**Background**
A specialist maker of service robots sells through dealers to cleaning contractors for mosques and other large halls. Between prayers, staff must disinfect wide carpeted and stone floors quickly, without wetting the carpets. They need a self-driving robot that follows a stored map and spreads disinfectant as a dry mist. Dealers also want to use the same vehicle later for other loads, such as delivery trays. It is a middle-priced product, at 500 a year.

**Goals**
- Carry 23.8 L of disinfectant and mist 2 L an hour, at a rate set by hand.
- Run 5 hours per charge at full output, from a 25.9 V battery, drawing 207 W at most on average.
- Release the mist all round, at least 900 mm above the floor, to clear bookstands.
- Drive at 1.2 m/s. Fully loaded, stop within 0.5 m on dry stone.
- Be filled by hand at a height below 1,000 mm.

**Constraints**
- At most 550 mm wide, 550 mm long and 1,450 mm high; at most 50 kg empty.
- Fully loaded, climb 5 degree ramps on damp stone and hold there if power fails. Cross 8 mm door strips on dry floors.
- See stairs in time to stop.
- One person must be able to push it when it is shut down.
- Wetted parts must withstand water-based chlorine disinfectants. One failed valve must not spill liquid.
- Dealers must be able to change the battery and take off the misting equipment with hand tools.
- The maker has an assembly hall, a small machine shop and 3D printers. Regional suppliers offer castings, rubber, sheet metal, plastics, machining, composites, circuit boards and cable sets.

---

**What the liquid does to the robot**

The robot is estimated at 44 kg empty, so it weighs about 68 kg full. A 5 degree ramp pulls it back with 68 × 9.81 × sin 5° = 58 N, and rolling drag brings that to about 73 N. Most of the change in weight sits high up. The design must therefore grip when empty, stop when full, and keep everything else low.

**Where 23.8 litres can go**

One option is a tank in the base with a pump. Even at 550 by 550 mm, the wheels and castors leave a strip of about 300 by 450 mm. The liquid would fill it 176 mm deep, and the battery would have to go on top.

I put the tank on the deck, above the atomiser, so that it feeds by gravity. The price is a higher centre of mass: an estimated 386 mm when full, against 277 mm empty. The 6.6 kg battery goes on the base plate to offset it.

The mist unit stands on four dowels and plugs into a connector in the deck. Once its cradle and the four dowels' screws are off, it lifts away as one piece, which leaves the base free for other loads.

**Keeping two wheels on the floor**

The driven wheels sit near the middle, with two castors ahead and two behind. With the axle 100 mm from the tail of a 550 mm square body, the front corners would sweep a radius of 527 mm in a turn. From the centre they sweep 389 mm.

Six rigid wheels would leave the driven ones hanging in a dip, so each has a trailing arm. The spring gives about 1.18 N/mm × 46 mm = 54 N at 150 mm from the pivot. The axle is 95 mm from it, so the tyre gets 85 N, and the wheel's own weight brings this to about 125 N. The wheel moves 9 mm each way.

The pivot is 48 mm above the floor. Driving forward therefore adds 48/95, about half of the pull, to the tyre's load. At a friction of 0.3 the pair pulls 2 × 0.3 × 125 / (1 − 0.15) = 88 N, enough for the ramp. At 0.6 it pulls about 215 N. Braking has the opposite effect and is limited to about 115 N.

**Motors inside the wheels**

In-line gearmotors 120 mm long would leave 156 mm between them, even at full width. The battery's sleeve needs 154 mm, so the arms would have no room. Gearless hub motors fit inside the 45 mm wide tyres.

The ramp needs 73 × 0.0825 / 2 = 3 N m per wheel, against 5 rated and 12 peak. At 140 rpm a 165 mm wheel runs at 1.21 m/s. On a level floor a tyre carries up to 180 N, so the steel axle sees about 180 × 45 / 400 = 20 MPa at the arm. Scrubbing sideways at a friction of 0.6 adds 108 × 82.5 / 400 = 22 MPa. C45 steel yields at 300 MPa or more, which leaves a wide margin for shocks.

Spring-applied brakes give 2 × 4 / 0.0825 = 97 N against the ramp's 58 N. A third position of the main switch opens them for pushing.

**A loop for the head**

A single mast behind the tank would block the way out for the mist unit. Two uprights leave an opening 434 mm wide, and the 318 mm wide mist unit passes through it to the rear. The loop leans back 16 degrees, which turns the screen up toward a standing reader.

The uprights are aluminium box section, 30 by 20 by 3 mm. The robot tips before it can load them much: 667 N × 0.2 m is at most 133 N m. Shared by two sections of 1,900 mm³, that is 35 MPa, against a yield strength of about 170 MPa.

**From liquid to fog**

Six ultrasonic discs lie under 31 mm of liquid in a polypropylene basin. The tank is the basin's lid, and a tunnel through the tank is the chimney. A separate 60 mm duct behind the tank would take over a quarter of the casing's 220 mm depth. A blower pushes the fog up through a riser into four arms, whose slits end about 1,000 mm above the floor.

A solenoid valve holds the level at 295 mm above the floor. A float valve in series shuts at 305 mm without power. If both fail, liquid passes a weir at 315 mm and runs down a pipe to the floor, clear of the electronics.

Wetted pieces are mainly polyethylene, polypropylene, PVC, 316 stainless steel and sealing rubbers. The tank is rotationally moulded, because that process can form a hollow body with a tunnel. Four welded ties keep its large faces from bulging.

**Making 500 a year**

- **Covers:** ABS, mostly 3 mm thick, injection moulded. Formed sheet is cheaper to tool, but screw bosses would have to be bonded on. One mould makes both casing halves, and one grip panel fits both sides. With the basin's, fourteen injection moulds remain, the largest investment here. The rear cover and hatch are flame-retardant, as they enclose the battery and fuses.
- **Loop trims and liners:** constant sections, so they are extruded.
- **Frame:** two 3 mm steel plates, laser-cut and folded, with four turned posts between them. The cradle and tray are aluminium sheet.
- **Wheel and fog pieces:** mostly turned. The spray arms are sawn from flat duct, and the suspension arms are milled.
- **Bought:** motors, brakes, castors, battery, computer, sensors, atomiser, valves and blower.

**Stopping, seeing and wiring**

The stop button cuts the mist at once. The drives stay powered for 0.9 s so that they can brake, and then the spring brakes close. A lidar looks through a slot in the nose, and four sensors watch the floor at both ends. A sensor in the head's chin sees a drop 860 mm ahead of the front castors.

Head cables are taped behind the uprights and covered by the liners. Motor leads leave through the hollow axles, with slack for the suspension.

**Assembly and service**

The base plate comes first, with castors, arms, motors and electronics. The deck plate closes it, then uprights, covers and head follow. The mist unit is built separately and lowered onto its dowels. The cradle, nozzle and nose go on last.

The battery slides out behind the hatch and its clamp, with two screws each. The nozzle pulls off by hand, so the discs can be brushed through the tunnel. Replacing the atomiser is workshop work.

**Check against the brief**

- **Size:** met. It is 500 mm wide, about 500 mm long and 1,291 mm high over the stop button. The larger pack named below may take the length up to the limit of 550 mm, which is to be checked.
- **Empty mass:** 44 kg estimated, or about 46 kg with the larger pack, to be weighed.
- **Capacity and mist rate:** the tank is sized for 23.8 L and the atomiser is rated at 2 L/h. A knob on the mist unit's front sets the rate. Carpet wetting is to be tested.
- **Power and running time:** 207 W estimated. 25.9 V × 45 Ah × 0.9 / 207 W = 5.07 h, which only just reaches the target with a new battery, so it is to be tested. With an aged one the target is missed, so the pack must grow by what its cells lose in service, to be worked out from their data. To make up for a fifth, a usual end of life, it gains a quarter: 1.7 kg and 62 mm. Only about 50 mm of length is left, so the rest must be found inside the body.
- **Mist and filling heights:** met, at 993 mm under the slits and about 850 mm at the filler. Four arms at right angles send the mist out all round; how evenly is to be tested.
- **Speed:** 1.21 m/s at 140 rpm, only 1% above the target, so it is to be tested with a full tank and a low battery.
- **Stopping:** 115 N / 68 kg gives 1.7 m/s² and 0.43 m on dry stone, to be tested. Damp stone needs about 0.75 m.
- **Ramp:** climbing forward is to be tested, with 88 N available against 73 N at an assumed friction of 0.3. In reverse the damp grip is only 65 N, so the robot can't back up such a ramp, and its routes must take it up nose first. The brakes' torque has a margin of 1.7, but parked nose down the tyres have 65 N of grip against 58 N, so holding is to be tested.
- **Door strips:** to be tested. The rear castors need an estimated 190 N of the 215 N available. From a standstill on damp stone, the tyres would slip.
- **Stairs:** to be tested. 860 mm of sight covers the dry stop. On damp stone little is left, so the robot slows to 0.3 m/s near mapped stairs.
- **Pushing when shut down:** met on the level while charge remains, against about 15 N of rolling drag, but missed with a flat battery. The brakes then stay closed, so they need a hand release within reach from outside. Its way out past the wheels is to be worked out. It must keep the drives off while it is open, or the robot could set out with nothing to hold it on a ramp.
- **Valve failure:** met standing level, missed across a ramp. The two feed valves back each other up. But if the solenoid valve sticks open while the robot stands across a 5 degree slope, the float, 176 mm from the weir, lets the liquid there reach 305 + 176 × tan 5° = 320 mm. The weir must therefore rise above that, and slopping while driving is to be tested. The hand drains of tank and basin each end in a coupling with a single shut-off valve. If one leaked, liquid would run out on the floor, and at most a warning would follow. Each coupling therefore has a threaded mouth with a sealed screw cap, a second closure that staff take off to drain.
- **Disinfectant:** long soaking is to be tested.
- **Service:** met, with hand keys, and a spanner for the two drain couplings' nuts, once their caps are off.
- **Cost:** not costed.

The main weak spot is steadiness. Empty, the castors carry about 180 N at 145 mm from the middle, or 125 mm when they have swung inward, so 22 to 26 N m lifts one side. A push of 17 to 20 N at the head rocks the robot. That is too little among people, so a torsion bar must join the two suspension arms, although the wheels will then follow uneven floors less well. It can't be stiff: on the damp ramp, a wheel that loses more than 125 × (1 − 73 / 88) = 21 N to the other one slips. Whether so soft a bar steadies the robot enough is to be tested, and so is the push that tips it right over. This bar, the larger pack, the brakes' hand release and the higher weir are still to be worked out, and the model doesn't have them. All four must be made before release, and their weight counts in every test.

design.py (build123d, millimetres) builds the pieces and their assembly, and ends with product, the parts list, where each made piece names the folder of its shop programs. Its other words: bodies: what moves as one, the first standing still; joins: how the copies of a body hold; joints: a tree, each at 0 in the pose drawn; stops: copies that meet at the end of a range; rolls: how it runs on the floor; springs: their two ends; order: each copy with the way it comes from, and how far; show: about six seconds of the product at work; along: threaded on before the wire is fixed; carries: the load of its use; yearly: how many are made in a year; spec: the ratings, loads, sizes and flows of such a product; drives: what moves each axis; tools: tool points with their payload; harnesses: wires and cables with their ends, holds and runs, cut to length. Part 1 of 5:

FILE: design.py
"""Dry-mist disinfection robot: a hub-motor chassis with a leaning loop, and an ultrasonic mist unit plugged into its deck."""

from functools import cache
from math import cos, radians, sin, tan

from build123d import *


# ---- Skin. The robot drives toward -y.
WALL = 3  # moulded covers
SEAM, DRAFT = 0.4, 0.8
HALF = 250  # white skin, from the middle
EDGE = 243  # where white meets dark
SKIRT_Z = 30
BILGE_R = 90  # the sides turn under
SHOULDER, SHOULDER_R = 20, 32  # the white skin falls away to its edges over this width
DECK_Z, DECK_SLOPE = 212, 11  # at y = 0; it falls to the rear
DECK_SEAM_Y = 45
SADDLE_Y, SADDLE_LEAN, HORN_SCREW_Z = 44, 10, 338  # the front cover parts from the saddle beside the uprights
NOSE, TAIL, BROW_Y = 232, 261, 196  # BROW_Y: the nose under its rounded edge, along the deck
BOW_R, CORNER_R = 640, 45  # nose and tail, seen from above
BOWL_Z, BOWL_R, CHIN_R = 115, 85, 20  # bumper and rear cover
BROW_R = 32  # upper edge of nose and tail
SLOT_Z, SLOT_H = 110, 10  # lidar slot
KNEE_R, HAUNCH_R, HAUNCH_Y = 45, 44, 208  # side cover: into the upright, and round the tail
SIDE_FOOT_X, SIDE_RIM_X = 168, 238.5
ARCH_Z, ARCH_L = 64, 186  # wheel arch
GUIDE_W, GUIDE_T, GUIDE_X, GUIDE_Y, GUIDE_Z = 7, 6, 241, 8, 108  # light guide: section, inner face, front end, lower end
RECESS_Y, RECESS_Z, RECESS_TILT = -112, 231, 11
EYE_X, EYE_Y, EYE_TURN, EYE_L, EYE_W = 54, -40, 38, 80, 20  # depth cameras, on the floor of the recess
WINDOW_T = 1
HATCH_W, HATCH_Z, HATCH_TOP = 164, 69, 148
WING_X, WING_Z, WING_LEDGE = 158, 86, 4  # the hatch's wings, which open the way to the fuses
PLUG_X, PLUG_Y, PLUG_D = 166, 183, 10  # plugged holes in the deck, where the platform's other loads stand

# ---- Loop. Its own frame: x across, y from its front face back, z up along the uprights.
LEAN, LOOP_Y = 16, -197
BAND, RIDGE = 104, 24  # depth of the loop; where its dark side is thickest
FOOT_Z, NECK_Z, ARCH_TOP = 350, 1155, 1321
ARCH_R, ARCH_CORNER, CROWN_RISE = 1300, 78, 25
LINER_FRONT = [(0, 237, 60), (7, 225, 38), (RIDGE, 217, 0)]  # depth, half width of the opening, slope
LINER_REAR = [(RIDGE, 217, 0), (64, 222.6, -14), (BAND, 238, -70)]
HORN_R, LINER_SEAT = 36, 217.6  # foot of the opening
GLASS_Z, GLASS_H, GLASS_LOW, GLASS_TOP, GLASS_T = 1174, 121, 188, 244, 1.5
LCD_W, LCD_H, LCD_T, LCD_Z = 165, 100, 12, 1232
HEAD_FRONT = [(1298, 5, 1171, 24), (1283, 9, 1167, 28), (1272, 12, 1165, 31)]  # opening's top, margin round the glass, chin, corner radius
HEAD_REAR = [(1272, 12, 1165, 31), (1281, 8, 1219, 28), (1298, -3, 1276, 14)]
KEY_Y, KEY_Z = 96, 1250  # start key, behind the screen
SKY_Y, SKY_D = 43, 30  # window of the upward camera
STOP_X, STOP_Y, STOP_Z, PLINTH_D, PLINTH_DRAFT = -184, 60, 1339, 40, 12  # stop button, on its plinth on the crown
STOP_D, STOP_HEAD_D, STOP_HEAD_H, STOP_RISE = 22, 32, 12, 19
STOP_TRAVEL, STOP_TWIST, STOP_DEEP = 4, 45, 20  # it latches when pressed, and a twist lets it go
SCOUT_Y, SCOUT_Z, SCOUT_TILT, SCOUT_L, SCOUT_W, SCOUT_H = 15.5, 1168.5, 45, 18, 12, 8  # drop sensor in the chin: it sees the floor 860 ahead of the castors

# ---- Mist unit
MIST_Y, MIST_W, MIST_D = 52, 318, 220
MIST_FLAT, MIST_SWEEP, MIST_DRAFT, MIST_R = 92, 15, 4, 34  # plan: flat of the face, fall to the corner, fall of the side, corner
TRAY_Z, TRAY_T = 229, 3
MIST_Z = TRAY_Z + TRAY_T
MIST_TOP, MIST_ROLL = 848, 30
GRIP_W, GRIP_LOW, GRIP_TOP, GRIP_R, GRIP_WALL, GRIP_PLAY = 132, 570, 816, 36, 2.5, 0.2  # dark side panel
POCKET_Z, POCKET_H, POCKET_DEEP = 782, 52, 20
BEAD_W, BEAD_H = 1.5, 2  # rim that places the panel in the casing's window
KNOB_Z, PANEL_Z, PANEL_W, PANEL_H, PANEL_T = 320, 331, 146, 114, 2
DRAIN_X, DRAIN_Z, DRAIN_HOLE = 108, 280, 25
CHEEK_X, CHEEK_T, CHEEK_TOP, CHEEK_FRONT, CHEEK_REAR = 165, 2, 594, -118, 113  # cradle, outside
CHEEK_OPEN, CHEEK_LAP = 104, 135  # where its front and rear flanges end
TRAY_LIP, TRAY_LIP_L = 26, 164
CHEEK_SCREWS = [(-69, 246), (69, 246)]
BACK_SCREWS = [(s * 147, z) for z in (238, 415, 575) for s in (1, -1)]  # the lowest two have knobs
BUFFERS = [(-102, 573), (-102, 586)]
STAY_Z, STAY_H, STAY_Y, STAY_FOOT, STAY_PITCH = 490, 30, -90, -105, 15
STEADY_X, STEADY_Y, STEADY_H, STEADY_FOOT, STEADY_PAD_D, STEADY_PAD_H = 157.4, -20, 14, -32, 12, 3  # upper stay: its pad bears on the grip panel
RISER_Y, RISER_D, RISER_WALL, RISER_TOP, HUB_TOP = 20, 75, 3, 901, 955
SPIGOT_D, SPIGOT_L, COLLAR_D, RISER_SEAM = 68.8, 12, 68.2, 34
ARM_W, ARM_H, ARM_R, ARM_WALL, ARM_ROOT, ARM_L = 38, 14, 3.5, 1.5, 28, 172  # spray arms
ARM_Z, ARM_RISE, ARM_TURN = 925, 22, 45
PLATE_T = 3  # top plate and flap
FLAP_X, FLAP_Y, FLAP_W, FLAP_L, HINGE_PITCH, HINGE_R = 131, 20, 80, 118, 84, 2.5
KNOB_D, KNOB_SKIRT, KNOB_H, KNOB_LIFT, KNOB_SCREW_Z, SCALE_R = 42, 50, 21, 1, 12, 32
# Inside of the mist unit
SHELF_Z, SHELF_T, SHELF_INSET, PILLAR_D = 329, 3, 7, 12
SHELF_TOP = SHELF_Z + SHELF_T
LIP_X, LIP_L, GRIP_FOOT, GRIP_SCREWS = 147, 110, 294, [(y, 308) for y in (-40, 0, 40)]  # the grips carry the shelf by its lips
PILLARS = [(s * x, y) for x, y in ((128, -66), (84, 90)) for s in (1, -1)]
TANK_Z, TANK_TOP, TANK_WAIST, TANK_WALL, TANK_PLAY, TANK_DRAFT = 339, 838, 580, 5, 6.5, 2.2  # holds 23.8 L
TANK_STEP_X, TANK_STEP_Z = 130, 745  # shoulders that clear the grips
TANK_FOOT_X, TANK_FOOT_L, TANK_FOOT_H = 92, 58, 6  # two feet stand in the basin's mouth
TUNNEL = [(88, TANK_Z - 1), (74, TANK_Z + 70), (44, TANK_WAIST), (62, TANK_TOP + 1)]  # bore at each height: a dome over the fountains, then the chimney
TIE_RODS, TIE_ROD_D, TIE_ROD_L = [(s * 56, TANK_WAIST + z) for z in (-90, 90) for s in (1, -1)], 16, 205.4
FILLER_X, FILLER_BORE, FILLER_WELL = 84, 48, 64
ROOF_SEAL_D, ROOF_SEAL_BORE, ROOF_SEAL_T = 82, 58, 9.5
BASIN_AT, BASIN_L, BASIN_W, BASIN_Z, BASIN_RIM = (0, 18), 248, 98, 266, 12
GASKET_T, GASKET_GAP, FOAM_T, MISTER_RING_T = 1.5, 1.2, 6, 3
WEIR_X, WEIR_Z = -74, 315  # the liquid stands at 295, 31 over the discs; what passes the weir runs down the overflow pipe to the floor
OVERFLOW_AT, OVERFLOW_BORE, PIPE_D, PIPE_WALL, PIPE_Z, PIPE_TOP = (-110, 47), 10, 20, 1.5, 50, 243
MISTER_AT, MISTER_L, MISTER_W, MISTER_RIM = (0, RISER_Y), 92, 62, 13  # opening over the six piezo discs
NIPPLE_D, PORT_D, HOSE_L = 12, 16, 30
FEED_AT, FEED_Z, FLOAT_AT = (75, -77), 286, (92, 20)  # feed valve, height of its outlet, level switch
PORT_BOSS_D, PORT_BOSS_L, PORT_NECK_D, PORT_BORE, PORT_SEAT_D = 29.6, 20, 22, 12, 30  # boss under the tank, and its seat in the feed socket
FEED_D, FEED_L, FEED_SEAT_L, FEED_PITCH, FEED_BORE = 50, 30, 12, 40, 8
VALVE_TURN, VALVE_FLANGE_T, VALVE_GROOVE = 125, 4, (14.2, 9, 1.5)  # two screws aim the valve's outlet; its face holds an O-ring 10 x 2
TAP_M, TAP_THREAD_L, TAP_Z, TAP_R, TAP_FLAT_L, TAP_TURNS = 10, 11, -21, 23.5, 17.5, (180, 30)  # M10 x 1 side ports of the feed socket: level sensor, hand drain
TUBE_D, TUBE_BORE, TUBE_X, TUBE_R, TANK_DRAIN_X = 8, 6, 134, 30, 122  # the hand drain passes between the basin and the shelf's lip
BALLCOCK_Y, BALLCOCK_PIVOT, BALLCOCK_LIFT, FLOAT_SIZE = 20, (5, 12), 11, (36, 34, 20)  # float valve: open to a level of 299, shut at 305
BLOWER_AT, BLOWER_Z, DUCT_Z, DUCT_D, DUCT_HOLE = (-92, -68), 288, 311, 18, 22
CONVERTER_AT, MIST_BOARD_AT = (-105, 0), (-8, -66)
LEDGE_T, LEDGE_HOLE = 5, 4  # for M3 inserts
LEDGES = [(s * 60, y, z) for y, z in ((99, MIST_Z), (96, MIST_TOP - LEDGE_T)) for s in (1, -1)]
VENT_Z, VENT_PITCH, VENT_L, VENTS, VENT_WINDOW = 315, 9, 60, 13, (120, 62)

# ---- Chassis
STEEL_T, BASE_Z, FRAME_Z = 3, 70, 165  # undersides of base plate and deck plate
BASE_TOP, FRAME_TOP = BASE_Z + STEEL_T, FRAME_Z + STEEL_T
CASTORS, CASTOR_SWEEP = [(s * 145, y) for y in (-139, 198) for s in (1, -1)], 49
POSTS, POST_D = [(s * x, y) for x, y in ((188, -120), (146, 114)) for s in (1, -1)], 16
MIST_POSTS, MIST_POST_D, DOWEL_D, DOWEL_L = [(s * 149, MIST_Y + y) for y in (-101, 101) for s in (1, -1)], 20, 10, 17.5
DOWEL_SLEEVE = 15
BUMPER_SCREWS = [(s * x, y) for x, y in ((55, -194), (160, -186)) for s in (1, -1)]
TAIL_SCREWS, TAIL_BOSSES = [(52, 226), (-52, 226)], [(182, 220), (-182, 220)]
NOSE_STANDOFF, DECK_STANDOFF = 30, 10
NOSE_SCREWS = [(s * x, y, FRAME_TOP + NOSE_STANDOFF) for x, y in ((144, -12), (70, 22)) for s in (1, -1)]
DECK_SCREWS = [(s * 92, y, FRAME_TOP + DECK_STANDOFF) for y in (74, 120) for s in (1, -1)]
TONGUE_X, TONGUE_Y, TONGUE_Z, TONGUE_W, TONGUE_L = 148, -142, 213, 24, 24  # the deck plate carries the front cover on two tongues
SIDE_SCREWS = [(-90, 122), (140, 135), (-68, 188)]
BATTERY_Y, BATTERY_W, BATTERY_L, BATTERY_H = -48, 150, 246, 70
SLEEVE_T, SLEEVE_END, BRACKET_T = 1.5, 160, 2  # the sleeve also stiffens the base plate between the wheels
SLEEVE_SCREWS = [(s * 87, y) for y in (-34, 62, 150) for s in (1, -1)]
CLAMP_W, CLAMP_FOOT_W, CLAMP_Y, CLAMP_TOP, CLAMP_SCREWS = 112, 152, 251, 140, [(68, 236), (-68, 236)]
SWITCH_AT, INLET_AT, HATCH_SCREWS = (20, 104), (-20, 104), [(46, 130), (-46, 130)]
SOCKET_AT, SOCKET_L, SOCKET_W, SOCKET_TOP, SOCKET_PITCH = (0, 140), 44, 18, 240, 64  # the dowels are 6.5 into the tray when the connector reaches it
LIDAR_Y, LIDAR_D, LIDAR_PITCH = -191, 64, 36
DRIVER_Y, DRIVER_L, DRIVER_W, DRIVER_H, DRIVER_PITCH = -104, 150, 80, 30, (120, 60)
SPEAKER_AT, SPEAKER_PITCH = (-98, -140), 64
CLIFFS = [(s * x, y, turn) for x, y, turn in ((120, -195, 90), (88, 224, 0)) for s in (1, -1)]  # floor sensors, ahead and behind
CLIFF_PITCH, CLIFF_W, CLIFF_H = 26, 12, 10
COMPUTER_Y, COMPUTER = -42, (100, 72)
SPREADER, GAP_PAD_T = (80, 56, 8), 1.25  # the computer's heat goes through its spreader and a gap pad into the deck plate
GUARD_T, GUARD_Y, GUARD_KNEE, GUARD_HOOD, GUARD_FOOT = 1.5, 104.75, 142, 42, 19  # mudguard between tyre and board
GUARD_X, GUARD_FOOT_X, GUARD_HOOD_X, GUARD_SCREWS = (124, 228), (157, 213), 171, [(s * x, 116) for s in (1, -1) for x in (167, 203)]
BAY_AT, BOARD, POWER_BOARD, MIST_BOARD, BOARD_T, BOARD_RIM, BOARD_STANDOFF = (154, 164), (108, 68), (108, 76), (120, 52), 1.6, 4.5, 12
EYE_DEEP, EYE_PITCH, EYE_WEB_Y, EYE_FEET = 30, 45, -104, [(70, -92), (-70, -92)]
CORE_X, CORE_Y, CORE_W, CORE_D, CORE_WALL, CORE_LOW, CORE_TOP = 223, 35, 20, 30, 3, 115, 1215  # uprights, in the loop's frame
TAPE_W, TAPE_T, SPACER_D = 25, 1, 10
FOOT_BOLTS, FOOT_PINS, NECK_BOLTS, STAY_SCREWS, LINER_SCREWS = (133, 149, 202, 222), (121, 161), (1172, 1202), (520, 790), (690, 924)
RIVET_NUTS = (HORN_SCREW_Z, *STAY_SCREWS, *LINER_SCREWS)
FOOT_PIN_D, FOOT_PIN_HOLE = 5, 5.1  # tight in the base plate; the play in the upright leaves its top within 3
CROSS_Z, CROSS_SCREW_Z, FACE_SCREW_X, NAPE_SCREW_X, CROWN_SCREW_X = 1310, 1294, 124, 97, 162
CHIN_SCREWS = [(s * 94, RIDGE + 1, 1205) for s in (1, -1)]  # join the head's shells beside the screen

# ---- Wheels
AXLE_Y, WHEEL_D, WHEEL_X, WHEEL_W = 15, 165, 173, 45
# Hub motor, measured along the axle from the tyre's inner side
RING_D, RING_BORE, RING_Z, RING_W, RING_PCD, RING_SCREWS = 138, 122, 6, 33, 130, 6
STATOR_D, STATOR_W, STATOR_SLOTS, POLES = 115, 22, 27, 30
BEARING_BORE, BEARING_D, BEARING_W, BEARING_Z = 17, 35, 10, 4  # 6003
HUB_BOSS_D, HUB_SEAT_D, HUB_EYE_D = 44, BEARING_D - 0.02, 29
AXLE_SEAT_D, AXLE_OUT, AXLE_FLATS, AXLE_BORE, AXLE_BORE_L = 22, 54, 14, 8, 80
AXLE_D = BEARING_BORE - 0.01  # g6: the standing inner rings slide on, the turning outer rings are pressed
LEAD_W, LEAD_L, LEAD_Z = 7, 15, 22  # slot where the leads enter the axle
BRAKE_D, BRAKE_L, BRAKE_PCD, BRAKE_DISC_Z, BRAKE_DISC_T = 80, 21, 56, 14, 4  # spring-applied brake between arm and wheel
NOSE_D, NOSE_FLATS, NOSE_BORE, NOSE_L = 32, 26, 19, 9  # square on the inner hub cover, which turns the brake's disc
# Suspension. A trailing arm on a low pivot: driving adds half of the tyre's pull to its load.
PIVOT_X, PIVOT_Y, PIVOT_Z, SWING = 122, -80, 48, 5.5
BLOCK_W, BLOCK_L, BLOCK_H, BLOCK_PITCH = 30, 40, 32, 26
PIN_D, PIN_L, PIN_SINK = 12, 40, 10  # ISO 7379 shoulder, and how deep it is seated in the block
LINK_X, LINK_W, LINK_EYE, LINK_SEAT, LINK_SLOT, SPRING_POCKET, BUSH_D = 137, 27.6, 12, 14, 17.1, 24.8, 14
BRAKE_Z = LINK_X + LINK_W / 2 - WHEEL_X
AXLE_FLAT_L = AXLE_OUT + BRAKE_Z  # the ends of the flats stop against the arm
CAP_TAIL, CAP_NOSE, CAP_W, CAP_T, CAP_PITCH, CAP_NIP = 22, 65, 25, 8, (30, 13), 0.3
SPRING_Y, SPRING_D, SPRING_WIRE, SPRING_L, SPRING_FREE, SPRING_COILS, SPRING_SINK = 70, 24, 2, 94, 140, 13, 3  # 54 N: with the wheel's weight, 125 N on each tyre
SPRING_Z = PIVOT_Z + LINK_SEAT - SPRING_SINK
SEAT_D, SEAT_T, SEAT_PIN_D, SEAT_PIN_L, SEAT_STEM = 26, 3, 16, 67, 24
PAD_Y, PAD_D, PAD_H = -39, 16, 12  # one on the base plate under the axle cap's nose, one in the spring under the seat's pin

# ---- Catalogue parts
PITCH = {3: 0.5, 4: 0.7, 5: 0.8, 6: 1, 8: 1.25, 10: 1.5}  # ISO metric coarse
THREAD_L = {4: 8, 5: 12, 6: 14}  # depth of blind threads
CLINCH = {4: (5.4, 7.9, 2), 5: (6.4, 8.7, 2), 6: (8.7, 11, 4)}  # self-clinching nuts: shank, body, height
NUT_HOLE = {m: sizes[0] for m, sizes in CLINCH.items()}
RIVET_HOLE, RIVET_HEAD_D = 6, 8.5  # rivet nut M4 with a countersunk head
TIE_H = 4.4  # height of a tie mount
CASTOR_D = 50  # wheel diameter
CASTOR_W = 20  # tread width
CASTOR_H = 70  # total height, floor to plate top
CASTOR_PL = 50  # plate length
CASTOR_PW = 60  # plate width
CASTOR_PT = 2  # plate thickness
CASTOR_HX = 38  # bolt holes apart, along the plate's length
CASTOR_HY = 48  # bolt holes apart, along its width
CASTOR_HOLE = 6.2  # bolt hole
CASTOR_OFF = 20  # axle behind the swivel axis
CASTOR_HUB = 25  # hub length, between the fork's legs
CASTOR_AXLE = 6  # axle bolt
CASTOR_T = 2  # fork sheet thickness
CASTOR_RACE = 40  # diameter of the swivel bearing
CASTOR_RH = 8  # height of the swivel bearing
POT_D = 16.5  # body diameter
POT_DEPTH = 8.5  # body depth behind the panel
POT_BUSH = 7  # bush thread, major diameter
POT_BUSH_L = 7  # bush length from the panel's back
POT_SHAFT = 6  # shaft diameter
POT_LEN = 20  # shaft's end from the panel's back
POT_FLATS = [[4.5, 10]]  # flat on a D shaft: thickness left, length
POT_NUT = 10  # nut across flats
POT_PANEL = 2  # panel thickness for which the nut is drawn
POT_TAB_Y = 7.8  # locating tab, from the shaft's axis along x
POT_LUG = 5  # lug spacing
POT_REACH = 17.5  # lug ends from the shaft's axis
ROCKER_HOLE = 23  # hole in the panel
ROCKER_BEZEL = 26  # bezel's diameter
ROCKER_LIP = 2.2  # bezel's height above the panel
ROCKER_PANEL_MIN = 0.8  # thinnest panel
ROCKER_PANEL_MAX = 2.5  # thickest panel
ROCKER_DEPTH = 17  # body behind the panel's front, without terminals
ROCKER_BALL = 19.2  # rocker's diameter
ROCKER_TIP = 10  # rocker's tilt to either side
ROCKER_TABS = [(0, -7), (0, 0), (0, 7)]  # terminals' places
ROCKER_TAB = 6.3  # terminals' width
ROCKER_TAB_T = 0.8  # terminals' thickness
ROCKER_TAB_L = 8  # terminals' length

LOOP = Pos(0, LOOP_Y, 0) * Rot(-LEAN, 0, 0)
DECK = Plane(Pos(0, 0, DECK_Z) * Rot(-DECK_SLOPE, 0, 0))
RECESS = Pos(0, RECESS_Y, RECESS_Z) * Rot(RECESS_TILT, 0, 0)
TONGUE = Pos(0, TONGUE_Y, TONGUE_Z) * Rot(DRAFT - LEAN, 0, 0)
LOOP_UP, LOOP_BACK = (0, sin(radians(LEAN)), cos(radians(LEAN))), (0, cos(radians(LEAN)), -sin(radians(LEAN)))
SIDES = (1, -1)  # the robot's left, then its right
EYES = [RECESS * Pos(s * EYE_X, EYE_Y, 0) * Rot(0, 0, s * EYE_TURN) for s in SIDES]
TONGUE_SCREWS = [TONGUE * Pos(s * TONGUE_X, 9 - TONGUE_L, 0) * Rot(180, 0, 0) for s in SIDES]
SCOUT = Pos(0, SCOUT_Y, SCOUT_Z) * Rot(LEAN - SCOUT_TILT, 0, 0)  # in the loop's frame; the sensor looks along -z
CLIFF_AT = [Pos(x, y, BASE_TOP) * Rot(0, 0, turn) for x, y, turn in CLIFFS]
SPEAKER = Pos(*SPEAKER_AT, BASE_TOP) * Rot(0, 0, 90)
PIPE_AT = (OVERFLOW_AT[0], OVERFLOW_AT[1] + MIST_Y)
UP = (Align.CENTER, Align.CENTER, Align.MIN)
DOWN = (Align.CENTER, Align.CENTER, Align.MAX)
CUT = Mode.SUBTRACT


def sind(a):
    return sin(radians(a))


def cosd(a):
    return cos(radians(a))


def tand(a):
    return tan(radians(a))


def both(points):
    """Each point and its twin on the other side."""
    return [(s * p[0], *p[1:]) for p in points for s in SIDES]


def at(point, way):
    """A place whose z looks this way."""
    return Plane(point, z_dir=way).location


def above(points, z):
    return [Pos(p[0], p[1], z) for p in points]


def below(points, z):
    return [Pos(p[0], p[1], z) * Rot(180, 0, 0) for p in points]


def sideways(x, points, way=1):
    """On both sides, looking outward (or inward), the left ones first."""
    return [at((s * x, y, z), (s * way, 0, 0)) for s in SIDES for y, z in points]


def within(frames, places):
    return [frame * place for frame in frames for place in places]


def copies(piece, places):
    return [place * piece for place in places]


def on_loop(y, z):
    """A place on the loop, seen from the side."""
    p = (LOOP * Pos(0, y, z)).position
    return p.Y, p.Z


def deck_z(y):
    return DECK_Z - y * tand(DECK_SLOPE)


def across(y):
    """The sketch plane at this depth: x across, z up. It looks forward."""
    return Plane.XZ.offset(-y)


def outline(*corners):
    """A face through corners (a, b) or (a, b, radius)."""
    points = [c[:2] for c in corners]
    if sum(p[0] * q[1] - q[0] * p[1] for p, q in zip(points, points[1:] + points[:1])) < 0:
        points.reverse()
    with BuildSketch() as sketch:
        Polygon(*points, align=None)
        for a, b, r in (c for c in corners if len(c) > 2):
            fillet(sketch.vertices().sort_by_distance((a, b, 0))[0], r)
    return sketch.face()


def symmetric(*corners):
    """The same, from the corners of its +x half."""
    return outline(*corners, *[(-c[0], *c[1:]) for c in reversed(corners)])


def prism(face, amount, taper=0, two_way=False):
    with BuildPart() as body:
        extrude(face, amount=amount, taper=taper, both=two_way)
    return body.part


def lofted(faces, ruled=False):
    with BuildPart() as body:
        loft(faces, ruled=ruled)
    return body.part


def bow(half, tip, back, crown, corner, draft=0.0):
    """A plan with straight sides and a bowed end at y = tip."""
    with BuildSketch() as sketch:
        with BuildLine():
            x = half - (tip - crown + (crown**2 - half**2) ** 0.5 - back) * tand(draft)
            y = tip - crown + (crown**2 - x**2) ** 0.5
            Polyline((-x, y), (-half, back), (half, back), (x, y))
            ThreePointArc((x, y), (0, tip), (-x, y))
        make_face()
        fillet(sketch.vertices().group_by(Axis.Y)[-1], corner)
    return sketch.face()


# ======== Skin of the base. Each form takes t, the depth under the outer face: a cover is form(0) less form(WALL).


def side_outline(grow=0.0):
    """The white side, seen along the axles."""
    rim = WALL + SEAM - grow
    top = DECK_Z - rim / cosd(DECK_SLOPE)
    (y0, z0), lean = on_loop(BAND - rim, FOOT_Z), LEAN - 2 * DRAFT
    knee = (top - y0 * tand(DECK_SLOPE) - z0) / (cosd(lean) + sind(lean) * tand(DECK_SLOPE))
    low, high = ((y0 + k * sind(lean), z0 + k * cosd(lean)) for k in (knee, 80))
    rear = HAUNCH_Y + grow
    return outline(
        on_loop(rim, -20), (rear + 8, -20), (rear, top - rear * tand(DECK_SLOPE), HAUNCH_R + grow),
        (*low, KNEE_R - grow), high, on_loop(rim, FOOT_Z + 80))


def guide_outline(play=0.0):
    with BuildSketch() as sketch:
        add(side_outline(10 * play))
        add(side_outline(-GUIDE_W), mode=CUT)
        with Locations((GUIDE_Y - play, GUIDE_Z - play)):
            Rectangle(300, 130, align=Align.MIN, mode=Mode.INTERSECT)
    return sketch.face()


@cache
def side_rooms(x, play=SEAM - 0.1):
    """What the dark covers leave free for the white ones, outward from x."""
    return [prism(Plane.YZ.offset(s * x) * side_outline(play), s * 100) for s in SIDES]


@cache
def side_form(t):
    with BuildPart() as form:
        extrude(Plane.YZ.offset(120) * side_outline(SHOULDER_R - SHOULDER - t), amount=HALF - t - 120)
        fillet(form.edges().group_by(Axis.X)[-1].sort_by(Axis.Z)[1:-1], SHOULDER_R - t)
        tub = symmetric((HALF + 0.1 - t, SKIRT_Z + t, BILGE_R - t), (HALF + 0.1 - t, 500))
        extrude(Plane.XZ * tub, amount=300, both=True, mode=Mode.INTERSECT)
    return form.part


@cache
def make_left_side_cover():
    with BuildPart() as cover:
        add(side_form(0))
        add(side_form(WALL), mode=CUT)
        extrude(Plane.YZ.offset(SIDE_FOOT_X) * side_outline(), amount=100, mode=Mode.INTERSECT)
        split(bisect_by=Plane(LOOP).offset(FOOT_Z - SEAM), keep=Keep.BOTTOM)
        arch = symmetric((ARCH_L / 2 + 10, 0), (ARCH_L / 2 - 4, ARCH_Z, 12))
        extrude(Plane.YZ * Pos(AXLE_Y, 0) * arch, amount=300, mode=CUT)
        extrude(Plane.YZ * guide_outline(0.1), amount=300, mode=CUT)
        add(castor_rooms(), mode=CUT)
        for y, z in SIDE_SCREWS:
            add(Plane((CORE_X, y, z), z_dir=(1, 0, 0)) * screw_boss(HALF - WALL - CORE_X + 1))
    return cover.part


def make_right_side_cover():
    with BuildPart() as cover:
        mirror(make_left_side_cover(), about=Plane.YZ)
    return cover.part


def make_light_guide():
    with BuildPart() as guide:
        extrude(guide_outline(), amount=GUIDE_T)
    return guide.part


def screw_boss(height):
    """For a 3.5 thread-forming screw; its free end lies on z = 0."""
    with BuildPart() as boss:
        Cone(3.6, 3.6 + height * tand(0.7), height, align=UP)
        Cone(1.45, 1.45 - (height - 2) * tand(0.6), height - 2, align=UP, mode=CUT)
    return boss.part


def well(t, depth, draft):
    """A sunk seat for an M4 screw, open toward +z. The floor's underside lies on z = 0."""
    r = 5.5 + t * (1 - sind(draft)) / cosd(draft)
    with BuildPart() as cone:
        with Locations((0, 0, WALL - t)):
            Cone(r, r + depth * tand(draft), depth, align=UP)
    return cone.part


@cache
def bowl_form(t, tip):
    """The lower hull toward +y."""
    def level(a):
        return bow(EDGE - BOWL_R + (BOWL_R - t) * cosd(a), tip - CHIN_R + (CHIN_R - t) * cosd(a), 60, BOW_R, CORNER_R - t)

    levels = [Pos(0, 0, BOWL_Z - (BOWL_R - t) * sind(a)) * level(a) for a in range(3, 84, 10)]
    with BuildPart() as form:
        loft(levels)
        loft([levels[0], Pos(0, 0, BOWL_Z + 45) * bow(EDGE + 0.6 - t, tip + 0.7 - t, 60, BOW_R, CORNER_R - t)])
    return form.part


def castor_rooms():
    """Where the castors swivel"""
    return copies(turned([(0, 0), (CASTOR_SWEEP + 1, 0), (CASTOR_SWEEP, 32), (CASTOR_SWEEP - 11, CASTOR_D), (0, CASTOR_D)]), above(CASTORS, 0))


@cache
def bumper_form(t):
    with BuildPart() as form:
        add(bowl_form(t, NOSE), rotation=(0, 0, 180))
        for x, y in BUMPER_SCREWS:
            add(Pos(x, y, BASE_Z) * Rot(180, 0, 0) * well(t, 50, 2), mode=CUT)
    return form.part


def make_bumper():
    with BuildPart() as cover:
        add(bumper_form(0))
        add(bumper_form(WALL), mode=CUT)
        split(bisect_by=Plane.XY.offset(SLOT_Z - SLOT_H / 2), keep=Keep.BOTTOM)
        split(bisect_by=Plane(LOOP * across(WALL).location))
        add(castor_rooms(), mode=CUT)
        with Locations(*[(x, y, BASE_Z) for x, y in BUMPER_SCREWS]):
            Cylinder(2.5, 3 * WALL, mode=CUT)
        with Locations(*above(CLIFFS[:2], SKIRT_Z)):  # the floor sensors look through these
            Cylinder(9, 20, mode=CUT)
    return cover.part


@cache
def tail_form(t):
    with BuildPart() as form:
        add(bowl_form(t, TAIL))
        for x, y in TAIL_SCREWS:
            add(Pos(x, y, BASE_Z) * Rot(180, 0, 0) * well(t, 50, 2), mode=CUT)
    return form.part


def hatch_room(play):
    half = HATCH_W / 2 + play
    return prism(across(TAIL + 10) * symmetric((half, HATCH_Z - play, 4), (half + 1, 128), (half, HATCH_TOP + play, 4)), 36)


def wing_room(play):
    with BuildPart() as room:
        extrude(across(TAIL + 10) * symmetric((WING_X + play, WING_Z - play, 6), (WING_X + 1 + play, HATCH_TOP)), amount=44)
        split(bisect_by=DECK.offset(4 * play - BROW_R - 3 * SEAM), keep=Keep.BOTTOM)
    return room.part


def hatch_plan(t, taper=0):
    with BuildPart() as form:
        extrude(bow(EDGE, TAIL - t, 150, BOW_R - t, CORNER_R), amount=220, dir=(0, 0, 1), taper=taper)
    return form.part


def wing_ledges():
    """The tips of the hatch's wings lie on these"""
    with BuildPart() as ledges:
        with BuildSketch(Plane.XY.offset(BASE_Z - 15)):
            with Locations(*both([(WING_X, TAIL - 25)])):
                Rectangle(2 * WING_LEDGE + 2, 40)
        extrude(amount=70, taper=DRAFT)
        add(tail_form(WALL / 2), mode=Mode.INTERSECT)
        add([hatch_plan(WALL + 3.5, -0.7), wing_room(SEAM) - hatch_plan(WALL - 1, 0.7)], mode=CUT)
    return ledges.part


def boss_cores():
    """The rear cover's tall bosses are hollow from below"""
    return copies(turned([(0, 0), (2.9, 0), (2.2, BASE_Z - 12), (0, BASE_Z - 12)]), above(TAIL_BOSSES, 0))


def make_rear_cover():
    with BuildPart() as bosses:
        add(copies(screw_boss(BASE_Z - SKIRT_Z), below(TAIL_BOSSES, BASE_Z)))
        with BuildSketch(Plane.XY.offset(BASE_Z - 1)):
            with Locations(*[(x, y + 9) for x, y in TAIL_BOSSES]):
                Rectangle(1.6, 12)
        extrude(amount=SKIRT_Z - BASE_Z, taper=-0.5)
        add(tail_form(WALL / 2), mode=Mode.INTERSECT)
    with BuildPart() as cover:
        add(tail_form(0))
        add(tail_form(WALL), mode=CUT)
        add(bosses.part)
        split(bisect_by=DECK.offset(-BROW_R - SEAM), keep=Keep.BOTTOM)
        split(bisect_by=across(HAUNCH_Y - 8), keep=Keep.BOTTOM)
        add([*side_rooms(SIDE_FOOT_X - SEAM), hatch_room(SEAM), wing_room(SEAM), *castor_rooms(), *boss_cores()], mode=CUT)
        add(wing_ledges())
        with Locations(*[(x, y, BASE_Z) for x, y in TAIL_SCREWS]):
            Cylinder(2.5, 3 * WALL, mode=CUT)
        with Locations(*above(CLIFFS[2:], SKIRT_Z)):  # the floor sensors look through these
            Cylinder(9, 20, mode=CUT)
    return cover.part


@cache
def hatch_form(t):
    with BuildPart() as form:
        add(hatch_plan(t))
        for x, z in HATCH_SCREWS:
            add(Plane((x, CLAMP_Y, z), z_dir=(0, 1, 0)) * well(t, 20, 3), mode=CUT)
    return form.part


def make_battery_hatch():
    with BuildPart() as hatch:
        add(hatch_form(0))
        add(hatch_form(WALL), mode=CUT)
        add(hatch_room(0) + wing_room(0), mode=Mode.INTERSECT)
        with BuildSketch(across(TAIL + 1)):
            for places, d in ((HATCH_SCREWS, 4.5), ([SWITCH_AT], 28), ([INLET_AT], 24)):
                with Locations(*places):
                    Circle(d / 2)
        extrude(amount=20, mode=CUT)
    return hatch.part


def brow_levels(t, tip, back, start):
    """Sections of the rounded edge under the deck, from the angle start to the top."""
    r = BROW_R / (sind(82) - sind(start))
    angles = [start + (82 - start) * k / 6 for k in range(7)]
    drops = [r * sind(82) - (r - t) * sind(a) for a in angles]
    return [Pos(0, 0, -d) * bow(EDGE - t - (BROW_R - d) * tand(1.5), tip - r * cosd(start) + (r - t) * cosd(a), back, BOW_R, CORNER_R - t) for a, d in zip(angles, drops)]


@cache
def deck_form(t):
    tip = (TAIL + BROW_R * sind(DECK_SLOPE)) / cosd(DECK_SLOPE)
    with BuildPart() as form:
        loft([DECK * level for level in brow_levels(t, tip, -t, DECK_SLOPE + 3)])
        for x, y, z in DECK_SCREWS:
            add(Pos(x, y, z) * well(t, 30, 25), mode=CUT)
    return form.part


def deck_openings(grow):
    with BuildSketch(Plane.XY.offset(deck_z(SOCKET_AT[1]) + 7)) as sketch:
        with Locations(*MIST_POSTS[2:]):
            Circle(MIST_POST_D / 2 + grow)
        with Locations(SOCKET_AT):
            RectangleRounded(SOCKET_L + 2 * grow, SOCKET_W + 2 * grow, 1 + grow)
    return sketch.sketch


DECK_PLUGS = [at((x, y, deck_z(y)), DECK.z_dir) for x, y in both([(PLUG_X, PLUG_Y)])]


def deck_moulding():
    with BuildPart() as cover:
        add(deck_form(0))
        extrude(deck_openings(3.2), amount=-14, taper=-2)  # kerbs that keep spills out
        with Locations((*PIPE_AT, deck_z(PIPE_AT[1]))):
            Cone(PIPE_D / 2 + 2.6, PIPE_D / 2 + 2.2, 16)
        add(deck_form(WALL), mode=CUT)
        split(bisect_by=across(DECK_SEAM_Y + SEAM), keep=Keep.BOTTOM)
        add([*side_rooms(SIDE_RIM_X), hatch_room(SEAM)], mode=CUT)
        extrude(deck_openings(1.5), amount=-20, taper=1.5, mode=CUT)
        with Locations((*PIPE_AT, deck_z(PIPE_AT[1]))):
            Cone(PIPE_D / 2, PIPE_D / 2 + 0.2, 20, mode=CUT)
        with Locations(*DECK_SCREWS):
            Cylinder(2.5, 3 * WALL, mode=CUT)
    return cover.part


def make_deck_cover():
    with BuildPart() as cover:
        add(deck_moulding())
        with Locations(*DECK_PLUGS):
            Cylinder(PLUG_D / 2, 3 * WALL, mode=CUT)
    return cover.part


def horn_window(t, rows):
    """The foot of the loop's opening."""
    faces = []
    for y, half, slope in rows:
        y, half = y + t * sind(slope), half + t * cosd(slope)
        y0, z0 = on_loop(y, 0)
        floor = (deck_z(y0) - z0) / (cosd(LEAN) + sind(LEAN) * tand(DECK_SLOPE)) - 1 - t
        flare = tand(1 + 2 * DRAFT * max(0, tand(-slope)))
        faces.append(LOOP * (across(y) * symmetric((half - (FOOT_Z - floor) * flare, floor, HORN_R + t), (half + 90 * flare, FOOT_Z + 90))))
    return lofted(faces)


@cache
def nose_form(t):
    forward = DECK.location * Rot(0, 0, 180)
    levels = [forward * level for level in brow_levels(t, BROW_Y, -70 - t, 8)]
    hem = forward * Pos(0, 0, -150 - t) * bow(EDGE + 2 - t, BROW_Y + 15 - t, -70 - t, BOW_R, CORNER_R - t)
    with BuildPart() as horns:
        extrude(Plane.YZ * side_outline(WALL + SEAM - t), amount=HALF + 5 + t, both=True)
        split(bisect_by=across(GUIDE_Y + 5 + t))
        add([horn_window(t, LINER_FRONT), horn_window(t, LINER_REAR), horn_window(t, [LINER_REAR[-1], (BAND + 70, 275, 0)])], mode=CUT)
    with BuildPart() as form:
        loft(levels)
        loft([hem, levels[0]])
        add(horns.part)
        dish = [symmetric((98 + e, -110), (122 + e, 2 + e, 22 + e)) for e in (t * 0.4, 30 + t * 0.4)]
        loft([RECESS * Pos(0, 0, -t) * dish[0], RECESS * Pos(0, 0, 30 - t) * dish[1]], mode=CUT)
        for x, y, z in NOSE_SCREWS:
            add(Pos(x, y, z) * well(t, 30, 25), mode=CUT)
    return form.part


SADDLE_SEAM = Plane((0, *on_loop(SADDLE_Y, FOOT_Z)), z_dir=(0, cosd(SADDLE_LEAN), -sind(SADDLE_LEAN)))
DECK_SEAM = Plane((0, DECK_SEAM_Y - 0.05, deck_z(DECK_SEAM_Y)), z_dir=(0, cosd(LEAN - DRAFT), -sind(LEAN - DRAFT)))


@cache
def nose_shell():
    with BuildPart() as cover:
        add(nose_form(0))
        add(nose_form(WALL), mode=CUT)
        with Locations((0, DECK_SEAM_Y, SLOT_Z + SLOT_H / 2)):
            Box(2 * EDGE + 1, 400, 400, align=(Align.CENTER, Align.MAX, Align.MIN), mode=Mode.INTERSECT)
        split(bisect_by=Plane(LOOP).offset(FOOT_Z - SEAM), keep=Keep.BOTTOM)
        add(side_rooms(SIDE_RIM_X), mode=CUT)
    return cover.part


def front_moulding():
    with BuildPart() as cover:
        add(nose_shell())
        split(bisect_by=SADDLE_SEAM, keep=Keep.BOTTOM)
        with BuildSketch(*EYES):
            SlotOverall(EYE_L - 6, EYE_W - 6)
        extrude(amount=6, dir=LOOP_UP, both=True, mode=CUT)
        pad = Pos(CORE_Y, 0) * symmetric((5, HORN_SCREW_Z - 6, 3), (6, FOOT_Z - 1))  # seats on the upright
        for s in SIDES:
            extrude(LOOP * (Plane.YZ.offset(s * CORE_X) * pad), amount=4, dir=(-s, 0, 0))
        add(copies(screw_boss(20), within(TONGUE_SCREWS, below([(0, 0)], -STEEL_T / 2))))
    return cover.part


def make_front_cover():
    sunk = turned([(0, -8), (2.25, -8), (2.25, -2.25), (5.5, 1), (0, 1)])
    with BuildPart() as cover:
        add(front_moulding())
        add(copies(sunk, within([LOOP], sideways(LINER_SEAT, [(CORE_Y, HORN_SCREW_Z)], -1))), mode=CUT)
    return cover.part


def make_saddle_cover():
    with BuildPart() as cover:
        add(nose_shell())
        split(bisect_by=SADDLE_SEAM.offset(SEAM))
        split(bisect_by=DECK_SEAM, keep=Keep.BOTTOM)
        with Locations(*[Plane((x, y - 1, deck_z(y)), z_dir=LOOP_UP) for x, y in MIST_POSTS[:2]]):
            Cylinder(MIST_POST_D / 2 + 4, 30, mode=CUT)
        with Locations(*[Plane((x, y, z + WALL / 2), z_dir=LOOP_UP) for x, y, z in NOSE_SCREWS]):
            Cylinder(2.6, 3 * WALL, mode=CUT)
    return cover.part


def make_camera_window():
    with BuildPart() as window:
        with BuildSketch():
            SlotOverall(EYE_L, EYE_W)
        extrude(amount=WINDOW_T)
    return window.part


# ======== Skin of the loop, in the loop's frame


def make_upright_trim():
    y0, y1 = WALL + SEAM, BAND - WALL - SEAM
    with BuildPart() as trim:
        with BuildSketch():
            for t, mode in ((0, Mode.ADD), (WALL, CUT)):
                with Locations((HALF - 60, BAND / 2)):
                    RectangleRounded(120 - 2 * t, y1 - y0 + 2 * (SHOULDER_R - SHOULDER - t), SHOULDER_R - t, mode=mode)
            with Locations((HALF, BAND / 2)):
                Rectangle(60, y1 - y0, mode=Mode.INTERSECT)
            with Locations((CORE_X + CORE_W + TAPE_T, CORE_Y)):
                with GridLocations(0, 11, 1, 3):  # ribs that are taped to the upright
                    Rectangle(HALF - CORE_X - CORE_W - TAPE_T - 2, 2.4, align=(Align.MIN, Align.CENTER))
        extrude(amount=NECK_Z - FOOT_Z)
    return trim.part


def liner_section():
    with BuildSketch() as section:
        for t, mode in ((0, Mode.ADD), (2.6, CUT)):
            front, rear = ([(x + t * cosd(a), y + t * sind(a)) for y, x, a in rows] for rows in (LINER_FRONT, LINER_REAR))
            with BuildLine():
                ThreePointArc(*front)
                ThreePointArc(*rear)
                Polyline(rear[-1], (EDGE + t, rear[-1][1]), (EDGE + t, front[0][1]), front[0])
            make_face(mode=mode)
        with Locations((CORE_X, CORE_Y)):
            Rectangle(4, 10, align=(Align.MAX, Align.CENTER))  # seats on the upright
    return section.face()


@cache
def make_left_liner():
    with BuildPart() as liner:
        extrude(Pos(0, 0, FOOT_Z) * liner_section(), amount=NECK_Z - FOOT_Z, dir=(0, 0, 1))
        with Locations(*[Plane((LINER_SEAT, CORE_Y, z), z_dir=(-1, 0, 0)) for z in STAY_SCREWS]):
            Hole(2.25)
        with Locations(*[Plane((LINER_SEAT - 1, CORE_Y, z), z_dir=(-1, 0, 0)) for z in LINER_SCREWS]):
            CounterSinkHole(2.25, 5.5, counter_sink_angle=90)
    return liner.part


def make_right_liner():
    with BuildPart() as liner:
        mirror(make_left_liner(), about=Plane.YZ)
    return liner.part


def arch(side, top, low=NECK_Z - 30):
    """The loop's upper outline, grown so much at the sides and at the top."""
    return bow(EDGE + side + (NECK_Z - low) * tand(DRAFT), ARCH_TOP + top, low, ARCH_R, ARCH_CORNER + (side + top) / 2, DRAFT)


def head_window(t, rows, heads):
    """The top of the loop's opening, round the screen's pod. heads: its top, the pod's margin round the glass, the pod's chin, the corners' radius."""
    faces = []
    for (y, half, slope), (top, margin, chin, r) in zip(rows, heads):
        e, flare = t * cosd(slope), (GLASS_TOP - GLASS_LOW) / 2 / GLASS_H
        pod = [(GLASS_LOW / 2 + margin - e + (z - GLASS_Z) * flare, z) for z in (top + e, chin + e)]
        faces.append(across(y + t * sind(slope)) * symmetric((half + e, NECK_Z - 80), (half + e, top + e, 40 + (half - LINER_FRONT[-1][1]) + max(0, y - RIDGE) / 6 + e), (*pod[0], r / 2 + e), (*pod[1], r - e)))
    return lofted(faces)


@cache
def face_form(t):
    with BuildPart() as form:
        with Locations((0, t, NECK_Z - 60)):
            Box(600, RIDGE - t, 280, align=(Align.CENTER, Align.MIN, Align.MIN))
        add(head_window(t, LINER_FRONT, HEAD_FRONT), mode=CUT)
    return form.part


def make_head_front_shell():
    with BuildPart() as shell:
        add(face_form(0))
        add(face_form(WALL), mode=CUT)
        extrude(across(RIDGE - SEAM) * arch(0, 0, NECK_Z + SEAM), amount=BAND, mode=Mode.INTERSECT)
        with BuildSketch(across(WALL + 1)):
            with Locations((0, LCD_Z)):
                RectangleRounded(LCD_W + 1, LCD_H + 1, 2)
        extrude(amount=2 * WALL, mode=CUT)
        low, high = (tuple((SCOUT * Pos(0, -SCOUT_W / 2, z)).position)[1:] for z in (-4.5, SCOUT_H))
        with BuildSketch(*[Plane.YZ.offset(x) for x in (-7, 0, 7)]):  # ribs that aim the drop sensor, and the notch that it looks through
            add(outline((WALL - 1, high[1] + 0.5), (WALL - 1, SCOUT_Z + 3), low, high))
        extrude(amount=0.9, both=True)
        extrude(Plane.XY.offset(NECK_Z) * symmetric((SCOUT_L / 2 + 0.5, low[0] + 0.5, 1), (SCOUT_L / 2 + 1, RIDGE)), amount=SCOUT_Z + 2 - NECK_Z, mode=CUT)
        for s in SIDES:
            y = CORE_Y - CORE_D / 2 - STEEL_T
            add(Plane((s * FACE_SCREW_X, y, CROSS_SCREW_Z), z_dir=(0, -1, 0)) * screw_boss(y - 1))
        for place in CHIN_SCREWS:
            add(Plane(place, z_dir=(0, -1, 0)) * screw_boss(RIDGE))
    return shell.part


@cache
def nape_form(t):
    with BuildPart() as form:
        with Locations((0, RIDGE, NECK_Z - 60)):
            Box(600, BAND - RIDGE - t, 280, align=(Align.CENTER, Align.MIN, Align.MIN))
        add(head_window(t, LINER_REAR, HEAD_REAR), mode=CUT)
        with Locations(Plane((0, KEY_Y - t, KEY_Z), z_dir=(0, -1, 0))):
            Cone(17 - t, 25 - t, 45, align=UP)  # pad of the start key
        for s in SIDES:
            add(Plane((s * NAPE_SCREW_X, CORE_Y + CORE_D / 2 + STEEL_T, CROSS_SCREW_Z), z_dir=(0, 1, 0)) * well(t, 60, 1), mode=CUT)
        for place in CHIN_SCREWS:
            add(Plane(place, z_dir=(0, 1, 0)) * well(t, 60, 1), mode=CUT)
    return form.part


def make_head_rear_shell():
    with BuildPart() as shell:
        add(nape_form(0))
        add(nape_form(WALL), mode=CUT)
        extrude(across(BAND + 1) * arch(0, 0, NECK_Z + SEAM), amount=BAND, mode=Mode.INTERSECT)
        with BuildSketch(across(BAND)):
            with Locations((0, KEY_Z)):
                Circle(19.3 / 2)
            with Locations(*both([(NAPE_SCREW_X, CROSS_SCREW_Z)])):
                Circle(2.5)
        extrude(amount=BAND - CORE_Y, mode=CUT)
        with Locations(*[Plane(place, z_dir=(0, 1, 0)) for place in CHIN_SCREWS]):
            Cylinder(2.1, 3 * WALL, mode=CUT)
    return shell.part


@cache
def crown_form(t):
    rise = CROWN_RISE / (HALF - EDGE)
    y0 = WALL + SEAM + SHOULDER
    faces = []
    for a in range(42, -1, -7):
        side, wall = HALF - EDGE - SHOULDER_R * (1 - cosd(a)), t * cosd(a) ** 2  # thinner toward the edge
        faces.append(across(y0 - SHOULDER_R * sind(a)) * arch(side - wall / cosd(a), side * rise - wall * (1 + (rise * tand(a)) ** 2) ** 0.5))
    with BuildPart() as form:
        loft(faces)
        extrude(faces[-1], amount=BAND / 2 - y0, dir=(0, 1, 0))
        mirror(about=across(BAND / 2))
        r = PLINTH_D / 2 - t * (1 - sind(PLINTH_DRAFT)) / cosd(PLINTH_DRAFT)
        add(Pos(STOP_X, STOP_Y, STOP_Z - t) * turned([(0, 0), (r, 0, 3.5 - t), (r + 32 * tand(PLINTH_DRAFT), -32), (0, -32)]))
    return form.part


def make_crown():
    with BuildPart() as crown:
        add(crown_form(0))
        add(crown_form(WALL), mode=CUT)
        with Locations((0, BAND / 2, NECK_Z + SEAM)):
            Box(600, BAND - 2 * (WALL + SEAM), 300, align=UP, mode=Mode.INTERSECT)
        extrude(across(BAND) * arch(-1.8, -3.6), amount=BAND, mode=CUT)  # blunts both inner edges
        for x, y, d in ((STOP_X, STOP_Y, STOP_D + 0.4), (0, SKY_Y, SKY_D - 6)):  # the first is an IEC 60947-5-1 panel hole
            with Locations((x, y, ARCH_TOP)):
                Cylinder(d / 2, 40, align=UP, mode=CUT)
        for s in SIDES:
            add(Pos(s * CROWN_SCREW_X, CORE_Y, CROSS_Z + STEEL_T / 2) * screw_boss(23))
    return crown.part


def make_crown_window():
    with BuildPart() as window:
        Cylinder(SKY_D / 2, WINDOW_T, align=UP)
    return window.part


def make_touch_screen():
    with BuildPart() as screen:
        extrude(Plane.XZ * symmetric((GLASS_LOW / 2, GLASS_Z, 22), (GLASS_TOP / 2, GLASS_Z + GLASS_H, 14)), amount=GLASS_T)
        with BuildSketch(Plane.XZ):
            with Locations((0, LCD_Z)):
                RectangleRounded(LCD_W, LCD_H, 2)
        extrude(amount=-LCD_T / 2)
        with Locations((0, 0, LCD_Z + 10)):
            Box(90, LCD_T + 4, 56, align=(Align.CENTER, Align.MIN, Align.CENTER))  # its driver board
    return screen.part


# ======== Skin of the mist unit, about its upright middle line


def mist_plan(t, narrow=0.0, ridge=True):
    """The casing from above, t further in; its two shells meet in a low ridge at each side."""
    x, y = MIST_W / 2 - t - narrow, MIST_D / 2 - t
    quarter = [(MIST_FLAT, y, 140 - t), (x - MIST_DRAFT, y - MIST_SWEEP + t / 5, MIST_R - t)]
    return symmetric(*quarter, *([(x, 0)] if ridge else []), *[(a, -b, r) for a, b, r in reversed(quarter)])

@cache
def casing_form(t):
    with BuildPart() as form:
        extrude(Pos(0, 0, MIST_Z - 40) * mist_plan(t), amount=MIST_TOP - MIST_ROLL - MIST_Z + 40)
        loft([Pos(0, 0, MIST_TOP - MIST_ROLL * (1 - k)) * mist_plan(t + 4 * k * k, 5 * k * k) for k in (0, 0.5, 1)])
    return form.part


def grip_window(reach, t=0.0):
    half, low, top = GRIP_W / 2 - t, GRIP_LOW + t, GRIP_TOP - t
    return prism(Plane.YZ * symmetric((0.5, low - 2), (half, low + 2, 8 - t), (half, top - 3, GRIP_R - t), (0.5, top)), reach, two_way=True)


def lip_rooms():
    """Reliefs over the bends of the tray"""
    return [prism(Plane.YZ.offset(s * (MIST_W / 2 - 12)) * symmetric((TRAY_LIP_L / 2, TRAY_Z), (TRAY_LIP_L / 2, MIST_Z + 1.5), (0.5, MIST_Z + 6)), s * 24) for s in SIDES]


@cache
def make_front_casing():
    with BuildPart() as shell:
        add(casing_form(0))
        add(casing_form(WALL), mode=CUT)
        split(bisect_by=Plane.XY.offset(MIST_Z))
        split(bisect_by=Plane.XZ)
        add([grip_window(MIST_W), *lip_rooms()], mode=CUT)
        with BuildSketch(Plane.XZ):  # behind the knob panel in front, and the blower's air inlet at the back
            with Locations((0, VENT_Z)):
                RectangleRounded(*VENT_WINDOW, 6)
        extrude(amount=MIST_D, mode=CUT)
        with Locations(*[(x, -y, z) for x, y, z in LEDGES]):  # ledges for the screws of tray and top plate
            with Locations((0, -2)):
                Box(14, 13.6, LEDGE_T, align=UP)
            Cylinder(LEDGE_HOLE / 2, LEDGE_T, align=UP, mode=CUT)
    return shell.part


DRAINS = [(DRAIN_X, DRAIN_Z), (TANK_DRAIN_X, SHELF_Z + TAP_Z)]  # the basin's, and the tank's


def air_inlet():
    """Slots for the blower's air and the holes for the drains, seen from the front."""
    with BuildSketch() as sketch:
        with Locations((0, VENT_Z)):
            with GridLocations(VENT_PITCH, 0, VENTS, 1):
                SlotOverall(VENT_L, 4, rotation=90)
        with Locations(*DRAINS):
            Circle(PORT_D / 2 + 0.3)
    return sketch.sketch


def make_rear_casing():
    """The front casing's moulding with holes for the drains; it is fitted turned round."""
    with BuildPart() as shell:
        add(make_front_casing())
        with Locations(*[Plane((-x, -MIST_D / 2, z), z_dir=(0, -1, 0)) for x, z in DRAINS]):
            Hole(DRAIN_HOLE / 2)
    return shell.part


@cache
def grip_form(t):
    mouth = MIST_W / 2 - WALL
    with BuildPart() as form:
        extrude(Pos(0, 0, GRIP_FOOT - 50) * mist_plan(WALL + t, GRIP_PLAY), amount=GRIP_TOP - GRIP_FOOT + 100)
        half, top, low = GRIP_W / 2 - 8 + t, POCKET_Z + POCKET_H / 2 + t, POCKET_Z - POCKET_H / 2 - t
        pocket = symmetric((half, low, 6 + t), (half, top, GRIP_R - 8 + t))
        extrude(Plane.YZ.offset(mouth + 1) * pocket, amount=-POCKET_DEEP - 1 - t, taper=3, mode=CUT)
        for y, z in GRIP_SCREWS:
            add(Plane((LIP_X + GRIP_WALL - WALL, y, z), z_dir=(1, 0, 0)) * well(t, 12, 20), mode=CUT)
    return form.part


def make_grip_panel():
    with BuildPart() as bead:
        extrude(Pos(0, 0, GRIP_FOOT) * mist_plan(WALL - BEAD_H, GRIP_PLAY), amount=MIST_TOP - GRIP_FOOT)
        add(grip_window(MIST_W, SEAM), mode=Mode.INTERSECT)
        add(grip_window(MIST_W, SEAM + BEAD_W), mode=CUT)
        split(bisect_by=Plane((MIST_W / 2, 0, CHEEK_TOP), z_dir=(-sind(3), 0, cosd(3))))
    with BuildPart() as panel:
        add([grip_form(0), bead.part])
        add(grip_form(GRIP_WALL), mode=CUT)
        strap = [(LIP_L / 2, GRIP_FOOT, 6), (LIP_L / 2, GRIP_LOW - 40, 20)]  # backs the casing's seam
        rim = symmetric(*strap, (GRIP_W / 2 + 5, GRIP_LOW - 10, 20), (GRIP_W / 2 + 5, MIST_TOP - MIST_ROLL, GRIP_R))
        extrude(Plane.YZ * rim, amount=MIST_W, mode=Mode.INTERSECT)
        extrude(Plane.YZ * circles((4.5, GRIP_SCREWS)), amount=MIST_W, mode=CUT)
    return panel.part


def make_top_plate():
    with BuildPart() as plate:
        with BuildSketch():
            add(mist_plan(5, 5))
            with Locations((0, RISER_Y)):
                Circle(COLLAR_D / 2 + 0.6, mode=CUT)
            with Locations((FLAP_X - FLAP_W / 2, FLAP_Y)):
                RectangleRounded(FLAP_W + 0.6, FLAP_L + 0.6, 6, mode=CUT)
            add(circles((3.8, LID_SCREWS)), mode=CUT)
        extrude(amount=PLATE_T)
    return plate.part


def make_filler_seat():
    """Cemented under the top plate: the flap lies on it, and spills run through its hole into the tank"""
    with BuildPart() as seat:
        with BuildSketch():
            with Locations((FLAP_X - FLAP_W / 2 - 1.5, FLAP_Y)):
                RectangleRounded(FLAP_W + 15, FLAP_L + 12, 12)
            with Locations((FILLER_X, FLAP_Y)):
                Circle(FILLER_WELL / 2, mode=CUT)
        extrude(amount=PLATE_T)
    return seat.part


def make_filler_flap():
    with BuildPart() as flap:
        with BuildSketch():
            RectangleRounded(FLAP_W - 0.6, FLAP_L - 0.6, 6)
            with Locations((-FLAP_W / 2, -40)):
                Circle(6, mode=CUT)  # for a fingernail
        extrude(amount=PLATE_T)
    return flap.part


def scale_ticks():
    """Both ends of each mark round the knob."""
    return [[(r * sind(a), r * cosd(a)) for r in (SCALE_R - 2, SCALE_R + 2)] for a in range(-150, 151, 15)]
